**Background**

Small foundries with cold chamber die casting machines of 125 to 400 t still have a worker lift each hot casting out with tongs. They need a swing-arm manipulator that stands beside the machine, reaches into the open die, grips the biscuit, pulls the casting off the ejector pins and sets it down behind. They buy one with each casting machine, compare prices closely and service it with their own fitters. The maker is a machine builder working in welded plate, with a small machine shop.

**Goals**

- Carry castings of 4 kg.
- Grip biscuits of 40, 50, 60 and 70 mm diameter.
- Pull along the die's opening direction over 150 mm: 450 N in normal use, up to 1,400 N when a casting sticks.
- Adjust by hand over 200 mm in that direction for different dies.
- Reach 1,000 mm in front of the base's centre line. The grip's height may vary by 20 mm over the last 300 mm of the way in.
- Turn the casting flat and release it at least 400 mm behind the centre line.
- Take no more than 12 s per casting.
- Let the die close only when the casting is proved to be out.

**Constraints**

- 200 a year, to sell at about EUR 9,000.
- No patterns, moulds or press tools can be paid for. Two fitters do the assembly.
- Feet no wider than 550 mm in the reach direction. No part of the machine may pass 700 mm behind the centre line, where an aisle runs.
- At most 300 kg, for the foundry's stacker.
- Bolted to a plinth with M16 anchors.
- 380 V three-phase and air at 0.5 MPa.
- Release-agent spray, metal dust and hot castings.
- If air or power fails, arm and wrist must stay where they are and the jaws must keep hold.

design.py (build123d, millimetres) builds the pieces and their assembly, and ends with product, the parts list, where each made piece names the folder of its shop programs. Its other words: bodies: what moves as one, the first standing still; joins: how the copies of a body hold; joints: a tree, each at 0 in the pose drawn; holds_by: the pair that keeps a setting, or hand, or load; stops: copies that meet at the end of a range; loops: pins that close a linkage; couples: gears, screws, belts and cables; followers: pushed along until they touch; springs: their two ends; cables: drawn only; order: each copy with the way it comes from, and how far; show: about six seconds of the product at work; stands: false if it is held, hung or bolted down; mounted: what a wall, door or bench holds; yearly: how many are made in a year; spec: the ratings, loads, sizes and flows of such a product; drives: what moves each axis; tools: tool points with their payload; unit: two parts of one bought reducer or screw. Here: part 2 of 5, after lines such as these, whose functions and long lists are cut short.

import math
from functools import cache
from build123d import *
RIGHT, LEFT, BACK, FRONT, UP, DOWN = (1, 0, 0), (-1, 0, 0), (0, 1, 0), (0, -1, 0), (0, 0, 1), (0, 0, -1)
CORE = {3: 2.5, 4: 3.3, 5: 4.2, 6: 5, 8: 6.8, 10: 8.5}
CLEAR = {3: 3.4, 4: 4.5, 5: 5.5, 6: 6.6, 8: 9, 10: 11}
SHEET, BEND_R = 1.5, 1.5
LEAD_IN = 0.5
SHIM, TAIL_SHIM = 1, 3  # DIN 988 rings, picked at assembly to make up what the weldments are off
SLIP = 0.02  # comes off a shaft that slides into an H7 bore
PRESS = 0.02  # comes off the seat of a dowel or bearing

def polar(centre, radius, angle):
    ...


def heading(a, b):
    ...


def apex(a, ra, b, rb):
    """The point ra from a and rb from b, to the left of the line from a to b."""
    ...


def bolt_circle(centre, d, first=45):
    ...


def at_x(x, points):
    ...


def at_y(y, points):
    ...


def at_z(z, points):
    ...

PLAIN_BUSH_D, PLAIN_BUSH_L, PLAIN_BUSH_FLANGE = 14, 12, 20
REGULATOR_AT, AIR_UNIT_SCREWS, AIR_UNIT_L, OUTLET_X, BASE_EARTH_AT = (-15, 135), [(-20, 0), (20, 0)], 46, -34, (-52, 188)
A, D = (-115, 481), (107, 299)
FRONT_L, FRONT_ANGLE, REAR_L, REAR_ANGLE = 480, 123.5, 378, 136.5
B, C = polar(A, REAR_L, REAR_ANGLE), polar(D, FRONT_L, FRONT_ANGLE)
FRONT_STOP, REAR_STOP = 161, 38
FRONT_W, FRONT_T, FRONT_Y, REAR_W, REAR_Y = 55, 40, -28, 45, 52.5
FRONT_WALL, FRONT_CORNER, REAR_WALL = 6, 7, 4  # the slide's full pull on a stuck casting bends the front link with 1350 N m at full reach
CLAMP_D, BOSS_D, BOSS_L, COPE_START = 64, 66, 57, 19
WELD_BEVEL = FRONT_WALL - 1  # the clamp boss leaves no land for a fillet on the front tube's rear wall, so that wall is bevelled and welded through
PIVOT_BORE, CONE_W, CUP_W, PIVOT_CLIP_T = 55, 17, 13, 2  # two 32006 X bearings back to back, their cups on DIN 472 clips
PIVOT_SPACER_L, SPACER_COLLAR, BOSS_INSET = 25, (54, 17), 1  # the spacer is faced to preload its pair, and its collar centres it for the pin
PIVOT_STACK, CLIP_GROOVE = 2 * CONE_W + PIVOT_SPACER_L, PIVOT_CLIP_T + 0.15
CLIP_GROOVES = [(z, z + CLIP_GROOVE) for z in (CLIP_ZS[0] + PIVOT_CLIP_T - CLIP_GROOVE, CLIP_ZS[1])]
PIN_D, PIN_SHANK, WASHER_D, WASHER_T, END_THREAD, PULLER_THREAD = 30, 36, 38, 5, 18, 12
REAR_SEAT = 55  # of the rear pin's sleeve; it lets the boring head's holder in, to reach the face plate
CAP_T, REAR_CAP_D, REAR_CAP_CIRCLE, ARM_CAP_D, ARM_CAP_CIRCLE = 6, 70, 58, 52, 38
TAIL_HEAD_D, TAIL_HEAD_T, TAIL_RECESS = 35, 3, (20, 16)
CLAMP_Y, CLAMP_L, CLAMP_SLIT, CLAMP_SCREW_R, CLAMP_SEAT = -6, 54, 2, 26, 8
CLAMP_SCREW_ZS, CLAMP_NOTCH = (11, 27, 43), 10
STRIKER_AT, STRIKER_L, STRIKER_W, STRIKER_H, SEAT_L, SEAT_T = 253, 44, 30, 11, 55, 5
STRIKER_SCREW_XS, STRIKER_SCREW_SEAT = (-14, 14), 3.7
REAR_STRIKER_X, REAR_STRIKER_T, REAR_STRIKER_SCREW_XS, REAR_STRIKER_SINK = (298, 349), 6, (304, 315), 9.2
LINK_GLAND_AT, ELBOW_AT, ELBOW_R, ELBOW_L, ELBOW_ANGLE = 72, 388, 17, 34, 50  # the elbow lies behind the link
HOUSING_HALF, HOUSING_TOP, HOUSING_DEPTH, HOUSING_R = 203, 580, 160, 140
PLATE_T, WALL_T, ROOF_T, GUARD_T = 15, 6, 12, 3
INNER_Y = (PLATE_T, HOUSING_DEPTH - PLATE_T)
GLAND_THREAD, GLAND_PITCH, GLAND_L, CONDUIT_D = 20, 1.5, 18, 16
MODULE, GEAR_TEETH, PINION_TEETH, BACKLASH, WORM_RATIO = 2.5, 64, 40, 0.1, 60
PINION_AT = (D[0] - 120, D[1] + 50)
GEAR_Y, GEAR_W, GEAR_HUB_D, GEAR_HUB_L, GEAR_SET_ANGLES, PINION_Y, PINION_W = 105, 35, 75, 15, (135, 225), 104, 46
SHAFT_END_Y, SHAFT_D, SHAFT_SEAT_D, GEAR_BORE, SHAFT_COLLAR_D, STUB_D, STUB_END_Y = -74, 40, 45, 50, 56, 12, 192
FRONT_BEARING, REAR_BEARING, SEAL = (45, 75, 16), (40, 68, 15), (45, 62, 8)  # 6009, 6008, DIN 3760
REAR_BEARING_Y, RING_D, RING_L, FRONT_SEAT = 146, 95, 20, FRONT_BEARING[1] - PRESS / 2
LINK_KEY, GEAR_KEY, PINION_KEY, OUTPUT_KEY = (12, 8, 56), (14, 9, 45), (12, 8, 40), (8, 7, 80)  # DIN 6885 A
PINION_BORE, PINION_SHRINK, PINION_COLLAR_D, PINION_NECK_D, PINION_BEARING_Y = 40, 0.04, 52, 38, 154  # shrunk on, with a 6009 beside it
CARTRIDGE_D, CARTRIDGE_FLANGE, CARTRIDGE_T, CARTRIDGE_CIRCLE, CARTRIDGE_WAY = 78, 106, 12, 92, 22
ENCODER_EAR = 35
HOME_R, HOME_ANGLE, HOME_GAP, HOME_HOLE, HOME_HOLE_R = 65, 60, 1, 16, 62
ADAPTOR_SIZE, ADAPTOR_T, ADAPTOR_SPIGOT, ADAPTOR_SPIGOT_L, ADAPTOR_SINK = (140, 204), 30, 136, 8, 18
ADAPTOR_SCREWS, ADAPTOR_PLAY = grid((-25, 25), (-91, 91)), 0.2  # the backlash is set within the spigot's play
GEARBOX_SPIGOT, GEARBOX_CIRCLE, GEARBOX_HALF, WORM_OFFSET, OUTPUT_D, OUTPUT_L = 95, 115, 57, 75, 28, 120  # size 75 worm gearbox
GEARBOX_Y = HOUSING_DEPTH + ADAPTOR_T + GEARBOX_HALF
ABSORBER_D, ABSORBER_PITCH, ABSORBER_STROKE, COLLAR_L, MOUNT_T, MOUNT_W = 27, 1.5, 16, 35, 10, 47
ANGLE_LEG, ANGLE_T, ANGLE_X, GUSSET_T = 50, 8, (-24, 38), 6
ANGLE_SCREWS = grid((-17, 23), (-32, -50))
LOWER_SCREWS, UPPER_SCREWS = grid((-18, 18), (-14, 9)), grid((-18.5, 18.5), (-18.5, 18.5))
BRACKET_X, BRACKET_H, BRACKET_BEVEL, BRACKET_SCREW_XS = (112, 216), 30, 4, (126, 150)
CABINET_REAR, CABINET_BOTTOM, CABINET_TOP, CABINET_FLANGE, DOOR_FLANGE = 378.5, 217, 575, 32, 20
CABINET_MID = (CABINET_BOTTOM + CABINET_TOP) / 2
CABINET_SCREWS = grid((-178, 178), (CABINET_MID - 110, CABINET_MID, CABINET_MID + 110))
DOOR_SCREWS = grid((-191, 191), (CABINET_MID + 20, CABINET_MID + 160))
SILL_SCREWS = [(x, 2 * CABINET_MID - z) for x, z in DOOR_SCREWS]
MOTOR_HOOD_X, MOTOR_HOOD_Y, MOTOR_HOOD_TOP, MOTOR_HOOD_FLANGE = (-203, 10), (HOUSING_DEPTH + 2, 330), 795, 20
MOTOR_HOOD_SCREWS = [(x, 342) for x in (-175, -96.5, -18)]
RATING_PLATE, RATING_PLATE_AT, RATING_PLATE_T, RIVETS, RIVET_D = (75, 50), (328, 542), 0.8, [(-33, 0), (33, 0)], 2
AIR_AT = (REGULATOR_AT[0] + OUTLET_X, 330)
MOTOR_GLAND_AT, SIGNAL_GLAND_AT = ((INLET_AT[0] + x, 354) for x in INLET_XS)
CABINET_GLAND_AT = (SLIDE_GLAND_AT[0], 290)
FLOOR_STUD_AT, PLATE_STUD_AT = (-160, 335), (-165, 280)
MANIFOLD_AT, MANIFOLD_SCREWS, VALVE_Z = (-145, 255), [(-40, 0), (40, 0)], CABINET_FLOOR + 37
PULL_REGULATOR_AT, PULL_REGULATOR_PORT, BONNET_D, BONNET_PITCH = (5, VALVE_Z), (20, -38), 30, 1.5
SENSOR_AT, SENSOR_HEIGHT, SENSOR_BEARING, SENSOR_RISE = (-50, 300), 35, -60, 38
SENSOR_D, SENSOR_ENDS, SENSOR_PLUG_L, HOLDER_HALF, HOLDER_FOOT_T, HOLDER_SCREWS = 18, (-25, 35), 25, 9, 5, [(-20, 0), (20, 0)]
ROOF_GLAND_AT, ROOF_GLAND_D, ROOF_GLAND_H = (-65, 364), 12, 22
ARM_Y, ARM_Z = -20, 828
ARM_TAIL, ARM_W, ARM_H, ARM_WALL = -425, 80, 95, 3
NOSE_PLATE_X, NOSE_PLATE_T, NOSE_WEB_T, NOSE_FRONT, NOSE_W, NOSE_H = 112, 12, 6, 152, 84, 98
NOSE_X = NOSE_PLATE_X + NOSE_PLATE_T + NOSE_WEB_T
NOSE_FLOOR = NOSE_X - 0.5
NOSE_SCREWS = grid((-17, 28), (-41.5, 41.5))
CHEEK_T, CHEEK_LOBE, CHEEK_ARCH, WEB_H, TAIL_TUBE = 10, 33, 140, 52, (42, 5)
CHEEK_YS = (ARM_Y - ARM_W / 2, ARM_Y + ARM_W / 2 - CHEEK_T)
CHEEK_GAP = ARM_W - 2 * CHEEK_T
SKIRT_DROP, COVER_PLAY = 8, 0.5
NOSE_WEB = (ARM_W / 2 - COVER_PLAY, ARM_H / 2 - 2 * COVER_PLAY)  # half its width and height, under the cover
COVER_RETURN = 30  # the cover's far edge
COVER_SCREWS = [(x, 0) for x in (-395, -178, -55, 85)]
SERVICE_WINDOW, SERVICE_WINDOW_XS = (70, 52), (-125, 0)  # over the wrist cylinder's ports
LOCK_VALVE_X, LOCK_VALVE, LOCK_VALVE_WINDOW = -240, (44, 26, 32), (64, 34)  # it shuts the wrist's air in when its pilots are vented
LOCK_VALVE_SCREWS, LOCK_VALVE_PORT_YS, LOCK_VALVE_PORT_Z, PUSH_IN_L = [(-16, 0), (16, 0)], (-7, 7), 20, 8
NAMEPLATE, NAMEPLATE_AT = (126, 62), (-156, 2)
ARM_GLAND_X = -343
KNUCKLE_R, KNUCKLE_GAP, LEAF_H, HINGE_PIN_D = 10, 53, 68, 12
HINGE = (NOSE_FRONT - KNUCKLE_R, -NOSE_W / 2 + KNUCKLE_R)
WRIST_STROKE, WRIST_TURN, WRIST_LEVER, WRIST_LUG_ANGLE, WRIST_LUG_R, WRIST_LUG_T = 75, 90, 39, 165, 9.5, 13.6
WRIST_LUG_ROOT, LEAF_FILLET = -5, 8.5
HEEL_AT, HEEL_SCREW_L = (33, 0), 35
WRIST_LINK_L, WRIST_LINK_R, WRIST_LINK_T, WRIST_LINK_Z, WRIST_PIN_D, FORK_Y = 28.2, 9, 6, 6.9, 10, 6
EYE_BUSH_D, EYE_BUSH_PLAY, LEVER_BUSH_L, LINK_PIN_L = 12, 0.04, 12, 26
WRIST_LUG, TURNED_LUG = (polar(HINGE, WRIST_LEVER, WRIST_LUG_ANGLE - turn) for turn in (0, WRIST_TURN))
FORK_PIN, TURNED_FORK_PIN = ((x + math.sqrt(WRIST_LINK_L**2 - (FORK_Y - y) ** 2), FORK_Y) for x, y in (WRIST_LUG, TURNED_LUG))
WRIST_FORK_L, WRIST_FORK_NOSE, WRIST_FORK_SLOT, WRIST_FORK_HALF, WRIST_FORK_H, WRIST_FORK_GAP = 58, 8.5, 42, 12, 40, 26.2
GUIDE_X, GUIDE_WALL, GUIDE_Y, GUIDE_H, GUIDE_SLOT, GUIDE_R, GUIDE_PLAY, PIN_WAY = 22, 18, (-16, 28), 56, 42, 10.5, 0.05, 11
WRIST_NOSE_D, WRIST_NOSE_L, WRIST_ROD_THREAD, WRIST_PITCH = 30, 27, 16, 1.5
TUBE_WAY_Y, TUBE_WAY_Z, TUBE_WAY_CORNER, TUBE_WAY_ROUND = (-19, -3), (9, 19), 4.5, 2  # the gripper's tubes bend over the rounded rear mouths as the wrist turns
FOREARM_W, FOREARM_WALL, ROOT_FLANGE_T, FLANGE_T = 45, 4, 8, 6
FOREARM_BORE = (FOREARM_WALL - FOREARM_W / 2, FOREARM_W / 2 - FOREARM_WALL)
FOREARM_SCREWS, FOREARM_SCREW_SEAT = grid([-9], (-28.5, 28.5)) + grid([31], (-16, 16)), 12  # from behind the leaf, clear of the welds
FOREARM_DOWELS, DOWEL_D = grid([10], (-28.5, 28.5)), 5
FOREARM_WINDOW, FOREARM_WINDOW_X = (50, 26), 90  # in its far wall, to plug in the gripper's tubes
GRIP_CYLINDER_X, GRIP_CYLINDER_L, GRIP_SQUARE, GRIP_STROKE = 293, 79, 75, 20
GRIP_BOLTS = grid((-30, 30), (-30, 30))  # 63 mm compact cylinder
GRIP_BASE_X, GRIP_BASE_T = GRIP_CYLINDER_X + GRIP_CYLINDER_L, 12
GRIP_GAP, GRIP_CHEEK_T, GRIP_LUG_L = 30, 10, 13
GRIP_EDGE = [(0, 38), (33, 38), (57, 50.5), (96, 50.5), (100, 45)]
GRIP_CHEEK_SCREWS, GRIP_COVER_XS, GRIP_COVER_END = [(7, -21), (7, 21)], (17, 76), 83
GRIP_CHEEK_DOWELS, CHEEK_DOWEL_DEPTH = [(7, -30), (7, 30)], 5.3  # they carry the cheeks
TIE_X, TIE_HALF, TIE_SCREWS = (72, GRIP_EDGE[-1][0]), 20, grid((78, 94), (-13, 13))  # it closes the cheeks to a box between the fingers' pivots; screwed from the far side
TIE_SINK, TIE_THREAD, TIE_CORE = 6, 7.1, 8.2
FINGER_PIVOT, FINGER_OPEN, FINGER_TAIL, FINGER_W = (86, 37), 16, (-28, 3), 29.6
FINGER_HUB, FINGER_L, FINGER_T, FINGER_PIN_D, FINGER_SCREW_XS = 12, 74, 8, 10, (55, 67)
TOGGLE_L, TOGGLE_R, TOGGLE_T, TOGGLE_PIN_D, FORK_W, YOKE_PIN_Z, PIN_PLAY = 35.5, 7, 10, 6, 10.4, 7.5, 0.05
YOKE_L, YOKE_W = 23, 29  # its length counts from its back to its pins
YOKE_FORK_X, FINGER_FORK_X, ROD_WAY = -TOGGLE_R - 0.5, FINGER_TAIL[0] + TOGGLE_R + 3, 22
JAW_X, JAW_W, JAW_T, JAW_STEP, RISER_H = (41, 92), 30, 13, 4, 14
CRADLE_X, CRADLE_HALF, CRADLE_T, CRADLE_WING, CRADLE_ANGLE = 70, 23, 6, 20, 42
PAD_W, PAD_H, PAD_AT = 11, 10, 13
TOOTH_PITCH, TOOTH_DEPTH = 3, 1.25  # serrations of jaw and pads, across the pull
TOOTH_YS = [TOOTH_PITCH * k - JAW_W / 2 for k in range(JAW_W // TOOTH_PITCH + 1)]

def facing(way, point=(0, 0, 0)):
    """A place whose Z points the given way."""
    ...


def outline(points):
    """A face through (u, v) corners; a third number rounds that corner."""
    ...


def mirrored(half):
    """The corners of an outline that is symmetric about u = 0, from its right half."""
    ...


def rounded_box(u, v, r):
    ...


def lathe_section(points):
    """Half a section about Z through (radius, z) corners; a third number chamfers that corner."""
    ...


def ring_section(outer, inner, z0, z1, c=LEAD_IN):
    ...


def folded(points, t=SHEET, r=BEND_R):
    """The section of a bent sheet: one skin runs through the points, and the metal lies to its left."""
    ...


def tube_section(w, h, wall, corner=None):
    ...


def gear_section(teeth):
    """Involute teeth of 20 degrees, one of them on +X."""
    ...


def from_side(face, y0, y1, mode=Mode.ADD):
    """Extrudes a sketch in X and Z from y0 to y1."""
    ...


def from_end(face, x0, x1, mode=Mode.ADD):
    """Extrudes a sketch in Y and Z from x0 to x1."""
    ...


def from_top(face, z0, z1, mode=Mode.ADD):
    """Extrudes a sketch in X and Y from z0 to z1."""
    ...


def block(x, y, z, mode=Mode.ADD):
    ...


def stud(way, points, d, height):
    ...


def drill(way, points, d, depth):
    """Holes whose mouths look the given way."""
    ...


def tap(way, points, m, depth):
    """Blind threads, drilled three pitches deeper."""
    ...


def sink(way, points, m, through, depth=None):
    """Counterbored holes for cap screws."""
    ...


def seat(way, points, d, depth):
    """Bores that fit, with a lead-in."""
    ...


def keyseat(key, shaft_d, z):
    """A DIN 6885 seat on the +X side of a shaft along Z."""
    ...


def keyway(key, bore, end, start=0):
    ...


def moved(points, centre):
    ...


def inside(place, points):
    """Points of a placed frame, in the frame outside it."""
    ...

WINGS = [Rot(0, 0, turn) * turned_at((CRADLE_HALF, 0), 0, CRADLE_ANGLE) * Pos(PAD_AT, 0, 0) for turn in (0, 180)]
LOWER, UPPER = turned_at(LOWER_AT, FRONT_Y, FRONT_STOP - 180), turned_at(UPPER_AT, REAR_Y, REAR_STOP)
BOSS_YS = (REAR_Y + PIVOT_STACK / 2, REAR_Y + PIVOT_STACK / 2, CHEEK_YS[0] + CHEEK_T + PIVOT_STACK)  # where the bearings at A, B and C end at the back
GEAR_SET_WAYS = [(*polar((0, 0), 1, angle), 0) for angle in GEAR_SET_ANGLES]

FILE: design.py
def make_gear():
    with BuildPart() as gear:
        extrude(gear_section(GEAR_TEETH), amount=GEAR_W, dir=UP)
        stud(DOWN, [(0, 0, 0)], GEAR_HUB_D, GEAR_HUB_L)
        seat(UP, [(0, 0, GEAR_W)], GEAR_BORE, GEAR_W + GEAR_HUB_L)
        keyway(GEAR_KEY, GEAR_BORE, GEAR_W, -GEAR_HUB_L)
        for way in GEAR_SET_WAYS:  # set screws keep it against the shaft's collar
            drill(way, [Vector(way) * GEAR_HUB_D / 2 - (0, 0, GEAR_HUB_L / 2)], 6, GEAR_HUB_D / 2)
        drill(UP, at_z(GEAR_W, [polar((0, 0), HOME_HOLE_R, FRONT_STOP - HOME_ANGLE)]), HOME_HOLE, GEAR_W)  # passes the home switch at the front stop
    return gear.part


def make_pinion():
    with BuildPart() as pinion:
        extrude(gear_section(PINION_TEETH), amount=PINION_W, dir=UP)
        seat(UP, [(0, 0, PINION_W)], PINION_BORE, PINION_W)
        keyway(PINION_KEY, PINION_BORE, PINION_W)
    return pinion.part


def make_pinion_shaft():
    """Z is the machine's Y."""
    hub, collar, journal, neck, r = (PINION_BORE + PINION_SHRINK) / 2, PINION_COLLAR_D / 2, (FRONT_BEARING[0] + PRESS) / 2, PINION_NECK_D / 2, (OUTPUT_D - SLIP) / 2
    start, face, bearing = PINION_Y, PINION_Y + PINION_W, PINION_BEARING_Y + FRONT_BEARING[2]
    shoulder, end = GEARBOX_Y - OUTPUT_L / 2, GEARBOX_Y + OUTPUT_L / 2 - 1
    with BuildPart() as shaft:  # the tool's nose rounds the shoulders to 0.4; they are drawn sharp
        revolve(lathe_section([(0, start), (hub, start, 1), (hub, face), (collar, face, LEAD_IN), (collar, PINION_BEARING_Y, LEAD_IN), (journal, PINION_BEARING_Y), (journal, bearing, 1),
                               (neck, bearing), (neck, shoulder, LEAD_IN), (r, shoulder), (r, end, 1), (0, end)]), Axis.Z)
        tap(UP, [(0, 0, end)], 10, END_THREAD)
        keyseat(PINION_KEY, PINION_BORE, PINION_Y + PINION_W / 2)
        keyseat(OUTPUT_KEY, OUTPUT_D, GEARBOX_Y)
    return shaft.part


ENCODER_HOLES = [polar((0, 0), ENCODER_EAR, a) for a in (45, 225)]


def make_bearing_cartridge():
    """Its H7 seat slides over the rear bearing, which is tight on the shaft, and comes off again for the shim to be picked."""
    bore, spigot, floor = REAR_BEARING[1] / 2, (CARTRIDGE_D - SLIP) / 2, REAR_BEARING_Y + REAR_BEARING[2] + SHIM - HOUSING_DEPTH
    with BuildPart() as cartridge:
        revolve(lathe_section([(bore, -PLATE_T, 1), (spigot, -PLATE_T, 1), (spigot, 0), (CARTRIDGE_FLANGE / 2, 0), (CARTRIDGE_FLANGE / 2, CARTRIDGE_T, 1),
                               (CARTRIDGE_WAY / 2, CARTRIDGE_T), (CARTRIDGE_WAY / 2, floor + 1), (bore - 6, floor + 1), (bore - 6, floor), (bore, floor)]), Axis.Z)
        drill(UP, at_z(CARTRIDGE_T, bolt_circle((0, 0), CARTRIDGE_CIRCLE, 0)), CLEAR[6], CARTRIDGE_T)
        tap(UP, at_z(CARTRIDGE_T, ENCODER_HOLES), 3, 5.5)
    return cartridge.part


def make_gearbox_adaptor():
    spigot = (ADAPTOR_SPIGOT - ADAPTOR_PLAY) / 2
    with BuildPart() as adaptor:
        with BuildSketch():
            RectangleRounded(*ADAPTOR_SIZE, 30)
            with Locations((D[0] - PINION_AT[0], PINION_AT[1] - D[1])):
                Circle(CARTRIDGE_FLANGE / 2 + 3, mode=Mode.SUBTRACT)
        extrude(amount=ADAPTOR_T)
        revolve(lathe_section([(0, -ADAPTOR_SPIGOT_L), (spigot, -ADAPTOR_SPIGOT_L, LEAD_IN), (spigot, 0), (0, 0)]), Axis.Z)
        seat(UP, [(0, 0, ADAPTOR_T)], GEARBOX_SPIGOT, 5)
        seat(DOWN, [(0, 0, -ADAPTOR_SPIGOT_L)], FRONT_SEAT, ADAPTOR_T + ADAPTOR_SPIGOT_L)
        drill(UP, at_z(ADAPTOR_T, ADAPTOR_SCREWS), CLEAR[8], ADAPTOR_T)
        sink(DOWN, at_z(-ADAPTOR_SPIGOT_L, bolt_circle((0, 0), GEARBOX_CIRCLE)), 8, ADAPTOR_T + ADAPTOR_SPIGOT_L, ADAPTOR_SINK)
    return adaptor.part


# Links and pivots
def link_tube_features(length, section, first_boss):
    from_end(section, COPE_START, length - COPE_START)
    for x, d in ((0, first_boss), (length, BOSS_D)):
        drill(FRONT, [(x, -BOSS_L / 2, 0)], d, BOSS_L)


def make_front_tube():
    with BuildPart() as tube:
        link_tube_features(FRONT_L, tube_section(FRONT_T, FRONT_W, FRONT_WALL, FRONT_CORNER), CLAMP_D)
        drill(FRONT, [(LINK_GLAND_AT, -FRONT_T / 2, 0)], GLAND_THREAD, FRONT_WALL)
        drill(BACK, [(ELBOW_AT, FRONT_T / 2, 0)], GLAND_THREAD, FRONT_WALL)
        with Locations(facing(BACK, (0, FRONT_T / 2, 0))):
            Cone(CLAMP_D / 2, CLAMP_D / 2 + WELD_BEVEL, WELD_BEVEL, align=(Align.CENTER, Align.CENTER, Align.MAX), mode=Mode.SUBTRACT)
    return tube.part


def make_rear_tube():
    with BuildPart() as tube:
        link_tube_features(REAR_L, tube_section(REAR_W, REAR_W, REAR_WALL), BOSS_D)
        drill(BACK, [(60, REAR_W / 2, 0)], CLEAR[4], REAR_WALL)  # vents the weldment
        drill(DOWN, [(x, 0, -REAR_W / 2) for x in REAR_STRIKER_SCREW_XS], 4, REAR_WALL)
    return tube.part


def make_clamp_boss():
    screws = [(-CLAMP_SCREW_R, z) for z in CLAMP_SCREW_ZS]
    with BuildPart() as boss:
        revolve(ring_section(CLAMP_D, SHAFT_D, 0, CLAMP_L), Axis.Z)
        keyway(LINK_KEY, SHAFT_D, CLAMP_L)
        block((-CLAMP_D, 0), (-CLAMP_SLIT / 2, CLAMP_SLIT / 2), (0, CLAMP_L), Mode.SUBTRACT)
        with BuildSketch(Plane.XZ.offset(CLAMP_SEAT)):
            with Locations(*moved(screws, (-CLAMP_NOTCH / 2, 0))):
                SlotCenterToCenter(CLAMP_NOTCH, CLAMP_NOTCH)
        extrude(amount=CLAMP_D, mode=Mode.SUBTRACT)
        drill(FRONT, at_y(-CLAMP_D / 2, screws), CLEAR[5], CLAMP_D / 2)
        tap(FRONT, at_y(CLAMP_SLIT / 2, screws), 5, 10)
        drill(FRONT, at_y(0, screws), CORE[5], CLAMP_D / 2)
    return boss.part


def make_pivot_boss():
    """Z counts from the outer face of a bearing's cone."""
    with BuildPart() as boss:
        revolve(ring_section(BOSS_D, PIVOT_BORE - PRESS, BOSS_INSET, BOSS_INSET + BOSS_L, 1), Axis.Z)
        for groove in CLIP_GROOVES:
            revolve(ring_section(PIVOT_BORE + 3, PIN_D, *groove, 0), Axis.Z, mode=Mode.SUBTRACT)
    return boss.part


def pin_features(head_d, head_t, length, shoulder=0):
    """The head stands on z = 0, and the pin points to -Z."""
    shank, r = (PIN_SHANK - SLIP) / 2, (PIN_D - SLIP) / 2
    step = [(r, -shoulder), (shank, -shoulder, LEAD_IN), (shank, 0)] if shoulder else [(r, 0)]
    revolve(lathe_section([(0, -length), (r, -length, 1), *step, (head_d / 2, 0), (head_d / 2, head_t, LEAD_IN), (0, head_t)]), Axis.Z)
    tap(DOWN, [(0, 0, -length)], 10, END_THREAD)


REAR_PIN_END, TAIL_PIN_END, ARM_PIN_END = HOUSING_DEPTH + 1, BOSS_YS[1], CHEEK_YS[1] + CHEEK_T + 1  # the Y of their end washers
CAP_SINK = 4


def make_rear_pin():
    with BuildPart() as pin:
        pin_features(REAR_CAP_D, CAP_T, REAR_PIN_END - 1, BOSS_YS[0] - PIVOT_STACK)
        sink(UP, at_z(CAP_T, bolt_circle((0, 0), REAR_CAP_CIRCLE, 0)), 4, CAP_T, CAP_SINK)
    return pin.part


def make_arm_pin():
    with BuildPart() as pin:
        pin_features(ARM_CAP_D, CAP_T, ARM_PIN_END - 1 - CHEEK_YS[0])
        sink(UP, at_z(CAP_T, bolt_circle((0, 0), ARM_CAP_CIRCLE, 0)), 4, CAP_T, CAP_SINK)
        tap(UP, [(0, 0, CAP_T)], 8, PULLER_THREAD)  # for a puller
    return pin.part


def make_tail_pin():
    with BuildPart() as pin:
        pin_features(TAIL_HEAD_D, TAIL_HEAD_T, TAIL_PIN_END - 1 - CHEEK_YS[0])
        drill(UP, [(0, 0, TAIL_HEAD_T)], *TAIL_RECESS)
    return pin.part


def make_bearing_spacer():
    bore, neck, collar, start = (PIN_D + 0.1) / 2, PIN_SHANK / 2, SPACER_COLLAR[0] / 2, (PIVOT_SPACER_L - SPACER_COLLAR[1]) / 2
    half = [(bore, 0, LEAD_IN), (neck, 0), (neck, start), (collar, start, LEAD_IN)]
    with BuildPart() as spacer:
        revolve(lathe_section(half + [(p[0], PIVOT_SPACER_L - p[1], *p[2:]) for p in reversed(half)]), Axis.Z)
    return spacer.part


def make_rear_sleeve():
    bore, neck, head, step, end = PIN_D / 2, PIN_SHANK / 2, (REAR_SEAT - SLIP) / 2, INNER_Y[1] - BOSS_YS[0], REAR_PIN_END - BOSS_YS[0]
    with BuildPart() as sleeve:
        revolve(lathe_section([(bore, 0, 0.3), (neck, 0, 0.3), (neck, step), (head, step, LEAD_IN), (head, end, LEAD_IN), (bore, end, 0.3)]), Axis.Z)
    return sleeve.part


def make_arm_sleeve():
    with BuildPart() as sleeve:
        revolve(ring_section(PIN_SHANK - SLIP, PIN_D, 0, ARM_PIN_END - BOSS_YS[2], 0.3), Axis.Z)
    return sleeve.part


def make_end_washer():
    with BuildPart() as washer:
        revolve(lathe_section([(CLEAR[10] / 2, 0), (WASHER_D / 2, 0), (WASHER_D / 2, WASHER_T, 1), (CLEAR[10] / 2, WASHER_T)]), Axis.Z)
    return washer.part


def make_striker_seat():
    with BuildPart() as plate:
        from_top(rounded_box((-SEAT_L / 2, SEAT_L / 2), (-STRIKER_W / 2, STRIKER_W / 2), 3), -SEAT_T, 0)
        drill(UP, [(x, 0, 0) for x in STRIKER_SCREW_XS], 4, SEAT_T)
    return plate.part


def make_striker():
    with BuildPart() as striker:
        with BuildSketch(Plane.XZ):
            with BuildLine():
                Polyline((-STRIKER_L / 2, 5), (-STRIKER_L / 2, 0), (STRIKER_L / 2, 0), (STRIKER_L / 2, 5))
                ThreePointArc((STRIKER_L / 2, 5), (0, STRIKER_H), (-STRIKER_L / 2, 5))
            make_face()
        extrude(amount=STRIKER_W / 2, both=True)
        sink(UP, [(x, 0, STRIKER_H) for x in STRIKER_SCREW_XS], 4, STRIKER_H, STRIKER_H - STRIKER_SCREW_SEAT)
    return striker.part


def make_rear_striker():
    with BuildPart() as striker:
        block(REAR_STRIKER_X, (-STRIKER_W / 2, STRIKER_W / 2), (0, REAR_STRIKER_T))
        with Locations(*[(x, 0, REAR_STRIKER_T) for x in REAR_STRIKER_SCREW_XS]):
            CounterSinkHole(CLEAR[4] / 2, REAR_STRIKER_SINK / 2, REAR_STRIKER_T, counter_sink_angle=90)
    return striker.part


# Absorber mounts; Z is the absorber's axis, from the face that its collar locks on
ANGLE_BACK = -FRONT_Y


def make_lower_mount():
    with BuildPart() as mount:
        block((-MOUNT_W / 2, MOUNT_W / 2), (ANGLE_BACK - ANGLE_LEG, ANGLE_BACK - ANGLE_T), (-MOUNT_T, 0))
        drill(UP, [(0, 0, 0)], ABSORBER_D, MOUNT_T)
        drill(UP, at_z(0, LOWER_SCREWS), 5, MOUNT_T)
    return mount.part


def make_absorber_angle():
    top, toe = -MOUNT_T, ANGLE_BACK - ANGLE_LEG
    with BuildPart() as angle:
        from_end(outline([(ANGLE_BACK, top), (toe, top), (toe, top - ANGLE_T), (ANGLE_BACK - ANGLE_T, top - ANGLE_T), (ANGLE_BACK - ANGLE_T, top - ANGLE_LEG), (ANGLE_BACK, top - ANGLE_LEG)]), *ANGLE_X)
        drill(UP, [(0, 0, top)], ABSORBER_D + 1, ANGLE_T)
        drill(UP, at_z(top, LOWER_SCREWS), CLEAR[5], ANGLE_T)
        drill(BACK, at_y(ANGLE_BACK, ANGLE_SCREWS), CLEAR[6], ANGLE_T)
    return angle.part


def make_absorber_gusset():
    leg = ANGLE_LEG - ANGLE_T
    with BuildPart() as gusset:
        from_end(outline([(0, 0), (-leg, 0), (-leg, -4), (-4, -leg), (0, -leg)]), -GUSSET_T, 0)
    return gusset.part


def make_upper_mount():
    with BuildPart() as mount:
        block((-MOUNT_W / 2, MOUNT_W / 2), (-MOUNT_W / 2, MOUNT_W / 2), (-MOUNT_T, 0))
        drill(UP, [(0, 0, 0)], ABSORBER_D, MOUNT_T)
        drill(UP, at_z(0, UPPER_SCREWS), CLEAR[5], MOUNT_T)
    return mount.part


BRACKET_PLACE = Pos(0, REAR_Y, HOUSING_TOP)
BRACKET_SEAT = BRACKET_PLACE.inverse() * UPPER * Pos(0, 0, -MOUNT_T)


def make_absorber_bracket():
    (x, _, z), slope = BRACKET_SEAT.position, math.tan(math.radians(REAR_STOP))
    tip, way = polar((x, z), MOUNT_W / 2, REAR_STOP), (*polar((0, 0), 1, REAR_STOP + 90),)
    normal = (way[0], 0, way[1])
    with BuildPart() as bracket:
        from_side(outline([(BRACKET_X[0], 0), (BRACKET_X[1] - 29, 0), (BRACKET_X[1], 20), (BRACKET_X[1], tip[1] - (BRACKET_X[1] - tip[0]) / slope), tip,
                           (x - (z - BRACKET_H) / slope, BRACKET_H, 10), (BRACKET_X[0], BRACKET_H)]), -MOUNT_W / 2, MOUNT_W / 2)
        chamfer(bracket.edges().filter_by(Axis.Z).group_by(Axis.X)[0], BRACKET_BEVEL)
        drill(normal, inside(BRACKET_SEAT, [(0, 0, 0)]), ABSORBER_D + 1, 64)
        drill(normal, inside(BRACKET_SEAT, at_z(0, UPPER_SCREWS)), 5, 8)
        drill(normal, inside(BRACKET_SEAT, at_z(0, UPPER_SCREWS)), CORE[5], 22)
        sink(UP, [(u, 0, BRACKET_H) for u in BRACKET_SCREW_XS], 8, BRACKET_H, 9)
    return bracket.part


# Cabinet and motor hood
CLINCH_HOLE = 5.4  # self-clinching nut M4


def make_cabinet_side():
    """The right one; Z counts from its middle, and turned over it is the left one."""
    half = CABINET_TOP - SHEET - CABINET_MID
    with BuildPart() as side:
        from_top(folded([(HOUSING_HALF - CABINET_FLANGE, HOUSING_DEPTH), (HOUSING_HALF, HOUSING_DEPTH), (HOUSING_HALF, CABINET_REAR), (HOUSING_HALF - DOOR_FLANGE, CABINET_REAR)]), -half, half)
        drill(FRONT, [(x, HOUSING_DEPTH, z - CABINET_MID) for x, z in CABINET_SCREWS if x > 0], CLEAR[4], SHEET)
        drill(BACK, [(x, CABINET_REAR, z - CABINET_MID) for x, z in DOOR_SCREWS + SILL_SCREWS if x > 0], CLINCH_HOLE, SHEET)
        drill(RIGHT, [(HOUSING_HALF, y, z - CABINET_MID) for y, z in moved(RIVETS, RATING_PLATE_AT)], RIVET_D + 0.1, SHEET)
    return side.part


def make_cabinet_floor():
    with BuildPart() as floor:
        from_top(rounded_box((-HOUSING_HALF, HOUSING_HALF), (HOUSING_DEPTH, CABINET_REAR), 3), 0, SHEET)
        drill(UP, at_z(SHEET, moved(MANIFOLD_SCREWS, MANIFOLD_AT)), CLINCH_HOLE, SHEET)
        drill(UP, at_z(SHEET, [FLOOR_STUD_AT]), 5, SHEET)
    return floor.part


def make_cabinet_roof():
    left, right, rear = MOTOR_HOOD_X[0] + 9, MOTOR_HOOD_X[1] - 10, MOTOR_HOOD_Y[1]
    with BuildPart() as roof:
        from_top(outline([(-HOUSING_HALF, HOUSING_DEPTH, 3), (left, HOUSING_DEPTH), (left, rear, 20), (right, rear, 20), (right, HOUSING_DEPTH),
                          (HOUSING_HALF, HOUSING_DEPTH, 3), (HOUSING_HALF, CABINET_REAR, 3), (-HOUSING_HALF, CABINET_REAR, 3)]), -SHEET, 0)
        drill(UP, at_z(0, MOTOR_HOOD_SCREWS), CLINCH_HOLE, SHEET)
        drill(UP, at_z(0, [ROOF_GLAND_AT]), ROOF_GLAND_D + 0.5, SHEET)
    return roof.part


def make_gland_plate():
    with BuildPart() as plate:
        from_side(rounded_box((-HOUSING_HALF + 3, HOUSING_HALF - 3), (CABINET_BOTTOM, CABINET_MID - 0.5), 2), 0, SHEET)
        drill(BACK, at_y(SHEET, SILL_SCREWS), CLEAR[4] + 1, SHEET)
        drill(BACK, at_y(SHEET, [PLATE_STUD_AT]), 5, SHEET)
        drill(BACK, at_y(SHEET, [AIR_AT, CABINET_GLAND_AT, MOTOR_GLAND_AT, SIGNAL_GLAND_AT]), GLAND_THREAD + 1, SHEET)
        drill(BACK, at_y(SHEET, moved(AIR_UNIT_SCREWS, AIR_AT)), CLEAR[4], SHEET)
        drill(BACK, at_y(SHEET, [PULL_REGULATOR_AT]), BONNET_D + 0.5, SHEET)
    return plate.part


def make_cabinet_door():
    with BuildPart() as door:
        from_side(rounded_box((-HOUSING_HALF + 3, HOUSING_HALF - 3), (CABINET_MID + 0.5, CABINET_TOP), 2), 0, SHEET)
        drill(BACK, at_y(SHEET, DOOR_SCREWS), CLEAR[4] + 1, SHEET)
        with BuildSketch(Plane.XZ):
            with Locations((0, CABINET_MID + 90)), GridLocations(130, 14, 2, 5):
                SlotOverall(100, 5)
        extrude(amount=-SHEET, mode=Mode.SUBTRACT)
    return door.part


def make_motor_hood():
    (x0, x1), (y0, y1) = MOTOR_HOOD_X, MOTOR_HOOD_Y
    with BuildPart() as hood:
        from_top(folded([(x0, y1), (x0, y0), (x1, y0), (x1, y1)]), 0, MOTOR_HOOD_TOP - CABINET_TOP)
    return hood.part


def make_motor_hood_back():
    (x0, x1), (y0, y1), top = MOTOR_HOOD_X, MOTOR_HOOD_Y, MOTOR_HOOD_TOP - CABINET_TOP
    with BuildPart() as back:
        from_end(folded([(y0 + SHEET, top - SHEET), (y1 - SHEET, top - SHEET), (y1 - SHEET, 0), (y1 + MOTOR_HOOD_FLANGE, 0)]), x0 + SHEET, x1 - SHEET)
        fillet(back.edges().filter_by(Axis.Z).group_by(Axis.Y)[0], BEND_R)
        drill(UP, at_z(SHEET, MOTOR_HOOD_SCREWS), CLEAR[4] + 1, SHEET)
        drill(UP, at_z(top, moved(HOLDER_SCREWS, SENSOR_AT)), CLINCH_HOLE, SHEET)
        with BuildSketch(Plane.XZ.offset(-y1)):
            with Locations(((x0 + x1) / 2, top - 60)), GridLocations(0, 12, 1, 7):
                SlotOverall(150, 5)
        extrude(amount=SHEET, mode=Mode.SUBTRACT)
    return back.part


def make_rating_plate():
    with BuildPart() as plate:
        with BuildSketch():
            RectangleRounded(*RATING_PLATE, 2)
        extrude(amount=RATING_PLATE_T)
        drill(UP, at_z(RATING_PLATE_T, RIVETS), RIVET_D + 0.1, RATING_PLATE_T)
    return plate.part

# Box arm
def make_arm_tube():
    with BuildPart() as tube:
        from_end(tube_section(ARM_W, ARM_H, ARM_WALL), ARM_TAIL, NOSE_PLATE_X)
        with BuildSketch(Plane.XY.offset(ARM_H / 2)):
            with Locations(*[(x, 0) for x in SERVICE_WINDOW_XS]):
                RectangleRounded(*SERVICE_WINDOW, 10)
            with Locations((LOCK_VALVE_X, 0)):
                RectangleRounded(*LOCK_VALVE_WINDOW, 8)
        extrude(amount=-ARM_WALL, mode=Mode.SUBTRACT)
        drill(DOWN, at_z(-ARM_H / 2, moved(LOCK_VALVE_SCREWS, (LOCK_VALVE_X, 0))), 4, ARM_WALL)
        drill(UP, at_z(ARM_H / 2, COVER_SCREWS), 3, ARM_WALL)
        drill(DOWN, [(ARM_GLAND_X, 0, -ARM_H / 2)], GLAND_THREAD + 0.5, ARM_WALL)
    return tube.part


def cheek_features():
    top, arch = ARM_Z - ARM_H / 2, apex(C, CHEEK_ARCH + CHEEK_LOBE, B, CHEEK_ARCH + CHEEK_LOBE)
    tail, nose = polar(B, CHEEK_LOBE, 180), polar(C, CHEEK_LOBE, 0)
    left, right = polar(B, CHEEK_LOBE, heading(B, arch)), polar(C, CHEEK_LOBE, heading(C, arch))
    with BuildSketch(mode=Mode.PRIVATE) as cheek:
        with BuildLine():
            Polyline(nose, (nose[0], top), (tail[0], top), tail)
            ThreePointArc(tail, polar(B, CHEEK_LOBE, 250), left)
            ThreePointArc(left, polar(arch, CHEEK_ARCH, 90), right)
            ThreePointArc(right, polar(C, CHEEK_LOBE, 290), nose)
        make_face()
    from_side(cheek.sketch, 0, CHEEK_T)


def make_front_cheek():
    with BuildPart() as cheek:
        cheek_features()
        seat(FRONT, at_y(0, [B, C]), PIN_D, CHEEK_T)
        drill(FRONT, at_y(0, bolt_circle(C, ARM_CAP_CIRCLE, 0)), 4, CHEEK_T)
    return cheek.part


def make_rear_cheek():
    with BuildPart() as cheek:
        cheek_features()
        for centre, d in ((B, PIN_D), (C, PIN_SHANK)):
            seat(BACK, at_y(CHEEK_T, [centre]), d, CHEEK_T)
    return cheek.part


def make_cheek_web():
    with BuildPart() as web:
        block((-CHEEK_T, 0), (-CHEEK_GAP / 2, CHEEK_GAP / 2), (-WEB_H, 0))
    return web.part


def make_tail_tube():
    with BuildPart() as tube:
        revolve(ring_section(TAIL_TUBE[0], TAIL_TUBE[0] - 2 * TAIL_TUBE[1], 0, CHEEK_GAP, 0), Axis.Z)
    return tube.part


def make_nose_plate():
    with BuildPart() as plate:
        from_end(rounded_box((-ARM_W / 2, ARM_W / 2), (-ARM_H / 2, ARM_H / 2), 1.5 * ARM_WALL), 0, NOSE_PLATE_T)
        from_end(rounded_box((-35.5, 35.5), (-32, 32), 3), 0, NOSE_PLATE_T, Mode.SUBTRACT)  # passes the wrist drive
        drill(RIGHT, at_x(NOSE_PLATE_T, NOSE_SCREWS), 6, NOSE_PLATE_T)
    return plate.part


def make_arm_cover():
    side, top, skirt = ARM_W / 2 + COVER_PLAY, ARM_H / 2, -NOSE_H / 2
    tail, step = ARM_TAIL - COVER_PLAY, C[0] + CHEEK_LOBE
    with BuildPart() as cover:
        from_end(folded([(-side, skirt - SKIRT_DROP), (-side, top), (side, top), (side, top - COVER_RETURN)]), tail - SHEET, NOSE_X - COVER_PLAY)
        from_side(outline([(step - 3, skirt - SKIRT_DROP), (NOSE_X, skirt - SKIRT_DROP), (NOSE_X, skirt), (step, skirt)]), -NOSE_W, NOSE_W, Mode.SUBTRACT)
        drill(UP, at_z(top + SHEET, COVER_SCREWS), 4, SHEET)
    return cover.part


def make_tail_cap():
    side, top = ARM_W / 2 + COVER_PLAY, ARM_H / 2
    with BuildPart() as cap:
        from_end(outline(mirrored([(side, -NOSE_H / 2 - SKIRT_DROP), (side, top, BEND_R)])), -SHEET, 0)
    return cap.part


def make_nameplate():
    with BuildPart() as plate:
        with BuildSketch():
            Ellipse(NAMEPLATE[0] / 2, NAMEPLATE[1] / 2)
        extrude(amount=0.8)
    return plate.part


# Wrist
def make_nose_block():
    web, lug, floor = NOSE_X - NOSE_WEB_T, HINGE[1] + KNUCKLE_R, FORK_Y + WRIST_FORK_HALF
    with BuildPart() as nose:
        from_top(outline([(NOSE_X, -NOSE_W / 2), (NOSE_FRONT, -NOSE_W / 2, KNUCKLE_R), (NOSE_FRONT, NOSE_W / 2), (NOSE_X, NOSE_W / 2)]), -NOSE_H / 2, NOSE_H / 2)
        block((web, NOSE_X), (-NOSE_WEB[0], NOSE_WEB[0]), (-NOSE_WEB[1], NOSE_WEB[1]))
        block((GUIDE_X, web), GUIDE_Y, (-GUIDE_H / 2, GUIDE_H / 2))  # its tail carries the cylinder and guides the fork
        block((NOSE_FLOOR, NOSE_FRONT), (-NOSE_W, 0), (-KNUCKLE_GAP / 2, KNUCKLE_GAP / 2), Mode.SUBTRACT)
        from_end(rounded_box((lug, NOSE_W), (-LEAF_H / 2 - 0.5, LEAF_H / 2 + 0.5), 4.5), NOSE_FLOOR, NOSE_FRONT, Mode.SUBTRACT)
        from_side(rounded_box((GUIDE_X + GUIDE_WALL, NOSE_FRONT + GUIDE_R), (-GUIDE_SLOT / 2, GUIDE_SLOT / 2), GUIDE_R), -NOSE_W, floor, Mode.SUBTRACT)
        drill(LEFT, [(GUIDE_X, FORK_Y, 0)], WRIST_NOSE_D, GUIDE_WALL + 2)
        drill(UP, at_z(GUIDE_H / 2, [FORK_PIN]), PIN_WAY, GUIDE_H)
        seat(UP, at_z(NOSE_H / 2, [HINGE]), HINGE_PIN_D - PRESS, NOSE_H)
        sink(RIGHT, at_x(NOSE_FRONT, NOSE_SCREWS), 6, NOSE_FRONT - web, 8)
    return nose.part


LEAF_KNUCKLE_H = KNUCKLE_GAP - 2.2  # leaves room for the flanges of the bushes


def make_wrist_leaf():
    back, far, tall = HINGE[0] - KNUCKLE_R, ARM_W / 2, HINGE[1] + KNUCKLE_R + 6
    root, edge = (back, WRIST_LUG_ROOT), WRIST_LUG[1] - WRIST_LUG_R
    tangent = polar(WRIST_LUG, WRIST_LUG_R, heading(WRIST_LUG, root) + math.degrees(math.acos(WRIST_LUG_R / math.dist(WRIST_LUG, root))))
    throat = (HINGE[0] - math.sqrt((KNUCKLE_R + LEAF_FILLET) ** 2 - (HINGE[1] - edge + LEAF_FILLET) ** 2), edge - LEAF_FILLET)
    with BuildPart() as leaf:
        with BuildSketch():
            with Locations(HINGE):
                Circle(KNUCKLE_R)
                Rectangle(2 * KNUCKLE_R, far - HINGE[1], align=(Align.CENTER, Align.MIN))
        extrude(amount=LEAF_KNUCKLE_H / 2, both=True)
        block((back, NOSE_FRONT), (tall, far), (-LEAF_H / 2, LEAF_H / 2))
        with BuildSketch():  # the lever
            add(outline([(WRIST_LUG[0], edge), (throat[0], edge), throat, HINGE, (HINGE[0], far), (back, far), (*root, LEAF_FILLET), tangent]))
            with Locations(WRIST_LUG):
                Circle(WRIST_LUG_R)
            with Locations(throat):
                Circle(LEAF_FILLET, mode=Mode.SUBTRACT)
        extrude(amount=WRIST_LUG_T / 2, both=True)
        seat(UP, at_z(LEAF_KNUCKLE_H / 2, [HINGE]), PLAIN_BUSH_D, LEAF_KNUCKLE_H)
        seat(UP, at_z(WRIST_LUG_T / 2, [WRIST_LUG]), EYE_BUSH_D, WRIST_LUG_T)
        for z in (TUBE_WAY_Z, (-TUBE_WAY_Z[1], -TUBE_WAY_Z[0])):
            from_end(rounded_box(TUBE_WAY_Y, z, TUBE_WAY_CORNER), back, NOSE_FRONT, Mode.SUBTRACT)
            fillet(leaf.edges(Select.LAST).group_by(Axis.X)[0], TUBE_WAY_ROUND)
        seat(RIGHT, at_x(NOSE_FRONT, FOREARM_DOWELS), DOWEL_D - PRESS, NOSE_FRONT - back)
        sink(LEFT, at_x(back, FOREARM_SCREWS), 5, NOSE_FRONT - back, NOSE_FRONT - back - FOREARM_SCREW_SEAT)
        drill(RIGHT, at_x(NOSE_FRONT, [HEEL_AT]), 6, NOSE_FRONT - back)
    return leaf.part


def make_wrist_link():
    """From its pin in the lever."""
    with BuildPart() as link:
        with BuildSketch():
            with Locations((WRIST_LINK_L / 2, 0)):
                SlotCenterToCenter(WRIST_LINK_L, 2 * WRIST_LINK_R)
        extrude(amount=WRIST_LINK_T)
        for x, d in ((0, WRIST_PIN_D - PRESS), (WRIST_LINK_L, EYE_BUSH_D)):
            seat(UP, [(x, 0, WRIST_LINK_T)], d, WRIST_LINK_T)
    return link.part


def make_wrist_fork():
    """From its pin. Its far side slides in the nose block and takes the links' thrust; with the wrist turned it stands out, to be greased."""
    half, high = WRIST_FORK_HALF, WRIST_FORK_H / 2
    with BuildPart() as fork:
        from_top(outline([(-WRIST_FORK_L, -half), (WRIST_FORK_NOSE, -half, half), (WRIST_FORK_NOSE, half - GUIDE_PLAY, 1), (-WRIST_FORK_L, half - GUIDE_PLAY)]), -high, high)
        from_side(rounded_box((-WRIST_FORK_SLOT, 2 * WRIST_LINK_R), (-WRIST_FORK_GAP / 2, WRIST_FORK_GAP / 2), 4.5), -half, half, Mode.SUBTRACT)
        seat(UP, [(0, 0, high)], WRIST_PIN_D - PRESS, WRIST_FORK_H)
        drill(LEFT, [(-WRIST_FORK_L, 0, 0)], WRIST_ROD_THREAD, WRIST_FORK_L - WRIST_FORK_SLOT)
    return fork.part


def make_root_flange():
    near, far = -FOREARM_W / 2 - 3, ARM_W / 2
    half = [(near, LEAF_H / 2, 3), (19, LEAF_H / 2, 3), (25, 25, 3), (far, 25, 3)]  # cut back, so that a driver reaches the cylinder's far bolts
    with BuildPart() as flange:
        from_end(outline(half + [(y, -z, r) for y, z, r in reversed(half)]), 0, ROOT_FLANGE_T)
        from_end(rounded_box(FOREARM_BORE, FOREARM_BORE, 3), 0, ROOT_FLANGE_T, Mode.SUBTRACT)
        drill(LEFT, at_x(0, FOREARM_SCREWS), 5, ROOT_FLANGE_T)
        drill(LEFT, at_x(0, [HEEL_AT]), CLEAR[6], ROOT_FLANGE_T)
        seat(LEFT, at_x(0, FOREARM_DOWELS), DOWEL_D + SLIP, ROOT_FLANGE_T)
    return flange.part


def make_forearm_tube():
    with BuildPart() as tube:
        from_end(tube_section(FOREARM_W, FOREARM_W, FOREARM_WALL), 0, GRIP_CYLINDER_X - NOSE_FRONT - ROOT_FLANGE_T - FLANGE_T)
        with BuildSketch(Plane.XZ.offset(-FOREARM_W / 2)):
            with Locations((FOREARM_WINDOW_X, 0)):
                RectangleRounded(*FOREARM_WINDOW, 8)
        extrude(amount=FOREARM_WALL, mode=Mode.SUBTRACT)
    return tube.part


def grip_square():
    return rounded_box((-GRIP_SQUARE / 2, GRIP_SQUARE / 2), (-GRIP_SQUARE / 2, GRIP_SQUARE / 2), 5)


def make_cylinder_flange():
    with BuildPart() as flange:
        from_end(grip_square(), -FLANGE_T, 0)
        from_end(rounded_box(FOREARM_BORE, FOREARM_BORE, 3), -FLANGE_T, 0, Mode.SUBTRACT)
        drill(RIGHT, at_x(0, GRIP_BOLTS), CLEAR[6], FLANGE_T)
        from_end(rounded_box((32, GRIP_SQUARE), (-4, 4), 3), -FLANGE_T, 0, Mode.SUBTRACT)  # passes the lead of the reed switches
    return flange.part


# Gripper
def make_gripper_base():
    with BuildPart() as base:
        from_end(grip_square(), -GRIP_BASE_T, 0)
        for z in ((12, GRIP_SQUARE / 2), (-GRIP_SQUARE / 2, -12)):
            block((0, GRIP_LUG_L), (-GRIP_GAP / 2, GRIP_GAP / 2), z)
        drill(LEFT, [(-GRIP_BASE_T, 0, 0)], ROD_WAY, GRIP_BASE_T)
        drill(LEFT, at_x(-GRIP_BASE_T, GRIP_BOLTS), 6, GRIP_BASE_T)
        for way in (FRONT, BACK):
            tap(way, at_y(way[1] * GRIP_GAP / 2, GRIP_CHEEK_SCREWS), 4, 11.3)
        seat(FRONT, at_y(-GRIP_GAP / 2, GRIP_CHEEK_DOWELS), DOWEL_D - PRESS, GRIP_GAP)
    return base.part


GRIP_COVER_HOLES = list(zip(GRIP_COVER_XS, (GRIP_EDGE[0][1], GRIP_EDGE[2][1])))


def gripper_cheek_features():
    """What both cheeks have; y = 0 is the inner face."""
    edge = [GRIP_EDGE[0], (*GRIP_EDGE[1], BEND_R + SHEET), (*GRIP_EDGE[2], BEND_R), *GRIP_EDGE[3:]]
    pivots = [(FINGER_PIVOT[0], way * FINGER_PIVOT[1]) for way in (-1, 1)]
    from_side(outline(edge + [(p[0], -p[1], *p[2:]) for p in reversed(edge)]), 0, GRIP_CHEEK_T)
    seat(FRONT, at_y(0, pivots), FINGER_PIN_D, CHEEK_DOWEL_DEPTH)
    seat(FRONT, at_y(0, GRIP_CHEEK_DOWELS), DOWEL_D + SLIP, CHEEK_DOWEL_DEPTH)
    drill(FRONT, at_y(0, GRIP_CHEEK_DOWELS), DOWEL_D - 0.2, CHEEK_DOWEL_DEPTH + 2)
    drill(FRONT, at_y(0, GRIP_CHEEK_SCREWS), CLEAR[4], GRIP_CHEEK_T)
    for way in (UP, DOWN):
        tap(way, [(x, GRIP_CHEEK_T / 2, way[2] * z) for x, z in GRIP_COVER_HOLES], 3, 8)


def make_gripper_cheek():
    """The near one, with blind threads for the tie."""
    with BuildPart() as cheek:
        gripper_cheek_features()
        drill(FRONT, at_y(0, TIE_SCREWS), 4, TIE_THREAD)
        drill(FRONT, at_y(0, TIE_SCREWS), CORE[4], TIE_CORE)
    return cheek.part


def make_far_cheek():
    with BuildPart() as cheek:
        gripper_cheek_features()
        sink(BACK, at_y(GRIP_CHEEK_T, TIE_SCREWS), 4, GRIP_CHEEK_T, TIE_SINK)
    return cheek.part


def make_cheek_tie():
    with BuildPart() as tie:
        block(TIE_X, (-GRIP_GAP / 2, GRIP_GAP / 2), (-TIE_HALF, TIE_HALF))
        drill(BACK, at_y(GRIP_GAP / 2, TIE_SCREWS), CLEAR[4], GRIP_GAP)
    return tie.part


def make_gripper_cover():
    half, edge = GRIP_GAP / 2 + GRIP_CHEEK_T, (GRIP_GAP + GRIP_CHEEK_T) / 2
    with BuildPart() as cover:
        from_side(folded([(0.5, GRIP_EDGE[0][1]), *GRIP_EDGE[1:3], (GRIP_COVER_END, GRIP_EDGE[2][1])]), -half, half)
        drill(UP, [(x, y, z + SHEET) for x, z in GRIP_COVER_HOLES for y in (-edge, edge)], CLEAR[3] + 0.2, SHEET)
    return cover.part


def make_yoke():
    """X counts from its pins."""
    wide, neck = YOKE_PIN_Z + TOGGLE_R, -TOGGLE_R - 2
    half = [(-YOKE_L, 8), (neck, 8, 6.5), (neck, wide), (TOGGLE_R, wide, TOGGLE_R)]
    with BuildPart() as yoke:
        from_side(outline(half + [(p[0], -p[1], *p[2:]) for p in reversed(half)]), -YOKE_W / 2, YOKE_W / 2)
        block((YOKE_FORK_X, TOGGLE_R), (-FORK_W / 2, FORK_W / 2), (-wide, wide), Mode.SUBTRACT)
        seat(FRONT, [(0, -YOKE_W / 2, way * YOKE_PIN_Z) for way in (-1, 1)], TOGGLE_PIN_D - PRESS, YOKE_W)
        drill(LEFT, [(-YOKE_L, 0, 0)], 10, YOKE_L - TOGGLE_R)
    return yoke.part


def make_toggle():
    with BuildPart() as toggle:
        with BuildSketch(Plane.XZ):
            with Locations((TOGGLE_L / 2, 0)):
                SlotCenterToCenter(TOGGLE_L, 2 * TOGGLE_R)
        extrude(amount=TOGGLE_T / 2, both=True)
        seat(FRONT, [(0, -TOGGLE_T / 2, 0), (TOGGLE_L, -TOGGLE_T / 2, 0)], TOGGLE_PIN_D + PIN_PLAY, TOGGLE_T)
    return toggle.part


def make_finger():
    """The upper one, about its pivot."""
    face, line = FINGER_HUB - FINGER_T, heading(FINGER_TAIL, (0, 0))
    lean = math.degrees(math.asin((FINGER_HUB - TOGGLE_R) / math.hypot(*FINGER_TAIL)))
    outer, inner = line + 90 + lean, line - 90 - lean
    with BuildPart() as finger:
        with BuildSketch(Plane.XZ) as shape:
            with BuildLine():
                Polyline(polar((0, 0), FINGER_HUB, -62), (20, -1), (JAW_X[0] - 2, face), (FINGER_L, face), (FINGER_L, FINGER_HUB), (0, FINGER_HUB))
                RadiusArc((0, FINGER_HUB), polar((0, 0), FINGER_HUB, outer), -FINGER_HUB)
                Line(polar((0, 0), FINGER_HUB, outer), polar(FINGER_TAIL, TOGGLE_R, outer))
                ThreePointArc(polar(FINGER_TAIL, TOGGLE_R, outer), polar(FINGER_TAIL, TOGGLE_R, 180), polar(FINGER_TAIL, TOGGLE_R, inner))
                Line(polar(FINGER_TAIL, TOGGLE_R, inner), polar((0, 0), FINGER_HUB, inner))
                RadiusArc(polar((0, 0), FINGER_HUB, inner), polar((0, 0), FINGER_HUB, -62), -FINGER_HUB)
            make_face()
            fillet([v for v in shape.vertices() if 15 < v.X < JAW_X[0]], 10)
        extrude(amount=FINGER_W / 2, both=True)
        block((FINGER_TAIL[0] - 2 * TOGGLE_R, FINGER_FORK_X), (-FORK_W / 2, FORK_W / 2), (-FINGER_HUB - 2, FINGER_HUB), Mode.SUBTRACT)
        seat(FRONT, [(0, -FINGER_W / 2, 0)], FINGER_PIN_D + PIN_PLAY, FINGER_W)
        seat(FRONT, at_y(-FINGER_W / 2, [FINGER_TAIL]), TOGGLE_PIN_D - PRESS, FINGER_W)
        drill(UP, [(x, 0, FINGER_HUB) for x in FINGER_SCREW_XS], CLEAR[6], FINGER_T)
    return finger.part


def serrate(x, face, way):
    """V grooves along X in the face at this height, which looks up (1) or down (-1)."""
    for y in TOOTH_YS:
        from_end(outline([(y, face - way * TOOTH_DEPTH), (y + TOOTH_DEPTH, face), (y - TOOTH_DEPTH, face)]), *x, Mode.SUBTRACT)


def make_jaw():
    with BuildPart() as jaw:
        from_side(outline([(JAW_X[0], 0), (FINGER_L, 0), (FINGER_L, -JAW_STEP), (JAW_X[1], -JAW_STEP), (JAW_X[1], -JAW_T), (JAW_X[0], -JAW_T)]), -JAW_W / 2, JAW_W / 2)
        drill(UP, [(x, 0, 0) for x in FINGER_SCREW_XS], 6, JAW_T)
        serrate(JAW_X, -JAW_T, -1)
    return jaw.part


def make_riser():
    with BuildPart() as riser:
        block((JAW_X[0] + 1, FINGER_L), (-JAW_W / 2, JAW_W / 2), (-RISER_H, 0))
        drill(UP, [(x, 0, 0) for x in FINGER_SCREW_XS], CLEAR[6], RISER_H)
    return riser.part


def make_cradle():
    tip = polar((CRADLE_HALF, 0), CRADLE_WING, CRADLE_ANGLE)
    with BuildPart() as cradle:
        from_side(folded([(-tip[0], tip[1]), (-CRADLE_HALF, 0), (CRADLE_HALF, 0), tip], CRADLE_T, 6.5), -JAW_W / 2, JAW_W / 2)
        drill(UP, [(x - CRADLE_X, 0, CRADLE_T) for x in FINGER_SCREW_XS], 6, CRADLE_T)
        for wing in WINGS:
            drill(tuple(-Plane(wing).z_dir), [wing.position], CLEAR[4], CRADLE_T)
    return cradle.part


def make_jaw_pad():
    with BuildPart() as pad:
        Box(PAD_W, JAW_W, PAD_H, align=(Align.CENTER, Align.CENTER, Align.MIN))
        drill(UP, [(0, 0, PAD_H)], 4, PAD_H)
        serrate((-PAD_W / 2, PAD_W / 2), PAD_H, 1)
    return pad.part


# Bought parts
@cache
def make_screw(standard, m, length):
    head = {3: 5.5, 4: 7, 5: 8.5, 6: 10, 8: 13, 10: 16}[m] / 2
    key = {3: 2.5, 4: 3, 5: 4, 6: 5, 8: 6, 10: 8}[m]
    shank = [(0, -length), (m / 2, -length, min(0.12 * m, 0.6)), (m / 2, 0)]
    if standard == "ISO7380":
        high, key, head = 0.55 * m, 0.62 * m, 5.25 if m == 6 else 0.95 * m
        top = [(head, 0), (head, 0.15 * high), (0.9 * head, 0.4 * high), (0.4 * head, high), (0, high)]
    elif standard == "ISO10642":
        high, key, shank, top = 0, 0.66 * m, shank[:2], [(m / 2, -0.62 * m), (1.12 * m, 0), (0, 0)]
    else:
        high, top = m, [(head, 0), (head, m, 0.1 * m), (0, m)]
    with BuildPart() as screw:
        revolve(lathe_section(shank + top), Axis.Z)
        with BuildSketch(Plane.XY.offset(high)):
            RegularPolygon(key / 2, 6, major_radius=False)
        extrude(amount=-0.55 * (high or m / 2), mode=Mode.SUBTRACT)
    return screw.part


def hexagon(across, z0, z1):
    """A hexagon with turned-off corners."""
    corner = across / math.sqrt(3)
    with BuildPart(mode=Mode.PRIVATE) as bar:
        with BuildSketch(Plane.XY.offset(z0)):
            RegularPolygon(across / 2, 6, major_radius=False)
        extrude(amount=z1 - z0)
        revolve(lathe_section([(0, z0), (corner + 0.1, z0, 0.07 * across), (corner + 0.1, z1, 0.07 * across), (0, z1)]), Axis.Z, mode=Mode.INTERSECT)
    add(bar.part)


@cache
def make_nut(m, across, high):
    with BuildPart() as nut:
        hexagon(across, 0, high)
        drill(UP, [(0, 0, high)], m, high)
    return nut.part


def make_lock_nut():
    with BuildPart() as nut:
        hexagon(13, 0, 6.8)
        revolve(lathe_section([(0, 6.8), (6.1, 6.8), (6.1, 9.2, 0.9), (0, 9.2)]), Axis.Z)
        drill(UP, [(0, 0, 9.2)], 8, 9.2)
    return nut.part


@cache
def make_ring(inner, outer, high, c=0.3):
    with BuildPart() as ring:
        revolve(ring_section(outer, inner, 0, high, c), Axis.Z)
    return ring.part


@cache
def make_dowel(d, length):
    with BuildPart() as dowel:
        revolve(lathe_section([(0, 0), (d / 2, 0, d / 10), (d / 2, length, d / 10), (0, length)]), Axis.Z)
    return dowel.part


@cache
def make_key(key):
    with BuildPart() as bar:
        with BuildSketch(Plane.YZ):
            SlotOverall(key[2], key[0], rotation=90)
        extrude(amount=key[1])
    return bar.part


@cache
def make_rivet():
    grip, r, head = RATING_PLATE_T + SHEET, RIVET_D / 2, 0.875 * RIVET_D
    half = [(0, 1.2), (0.7, 1.05), (1.4, 0.6), (head, 0), (r, 0)]
    with BuildPart() as rivet:
        revolve(lathe_section(half + [(u, -grip - v) for u, v in reversed(half)]), Axis.Z)
    return rivet.part


RACEWAY = ((24.6, CONE_W - CUP_W), (21.4, CONE_W))


@cache
def make_cone():
    """With its rollers and its Nilos ring, from its outer face."""
    (wide, mouth), (narrow, _) = RACEWAY
    with BuildPart() as cone:
        revolve(lathe_section([(PIN_D / 2, 0, 0.3), (19, 0), (27, 1.5), (27, mouth - 0.3), (wide - 0.3, mouth - 0.3), (wide - 0.3, mouth), (narrow - 0.3, CONE_W), (PIN_D / 2, CONE_W, 0.3)]), Axis.Z)
    return cone.part


@cache
def make_cup():
    with BuildPart() as cup:
        revolve(lathe_section([RACEWAY[0], (PIVOT_BORE / 2, RACEWAY[0][1], 0.3), (PIVOT_BORE / 2, CONE_W, 0.3), RACEWAY[1]]), Axis.Z)
    return cup.part


def make_set_screw(length):
    with BuildPart() as screw:
        revolve(lathe_section([(0, -length), (3, -length, 0.6), (3, 0), (0, 0)]), Axis.Z)
        with BuildSketch():
            RegularPolygon(1.5, 6, major_radius=False)
        extrude(amount=-0.39 * length, mode=Mode.SUBTRACT)
    return screw.part
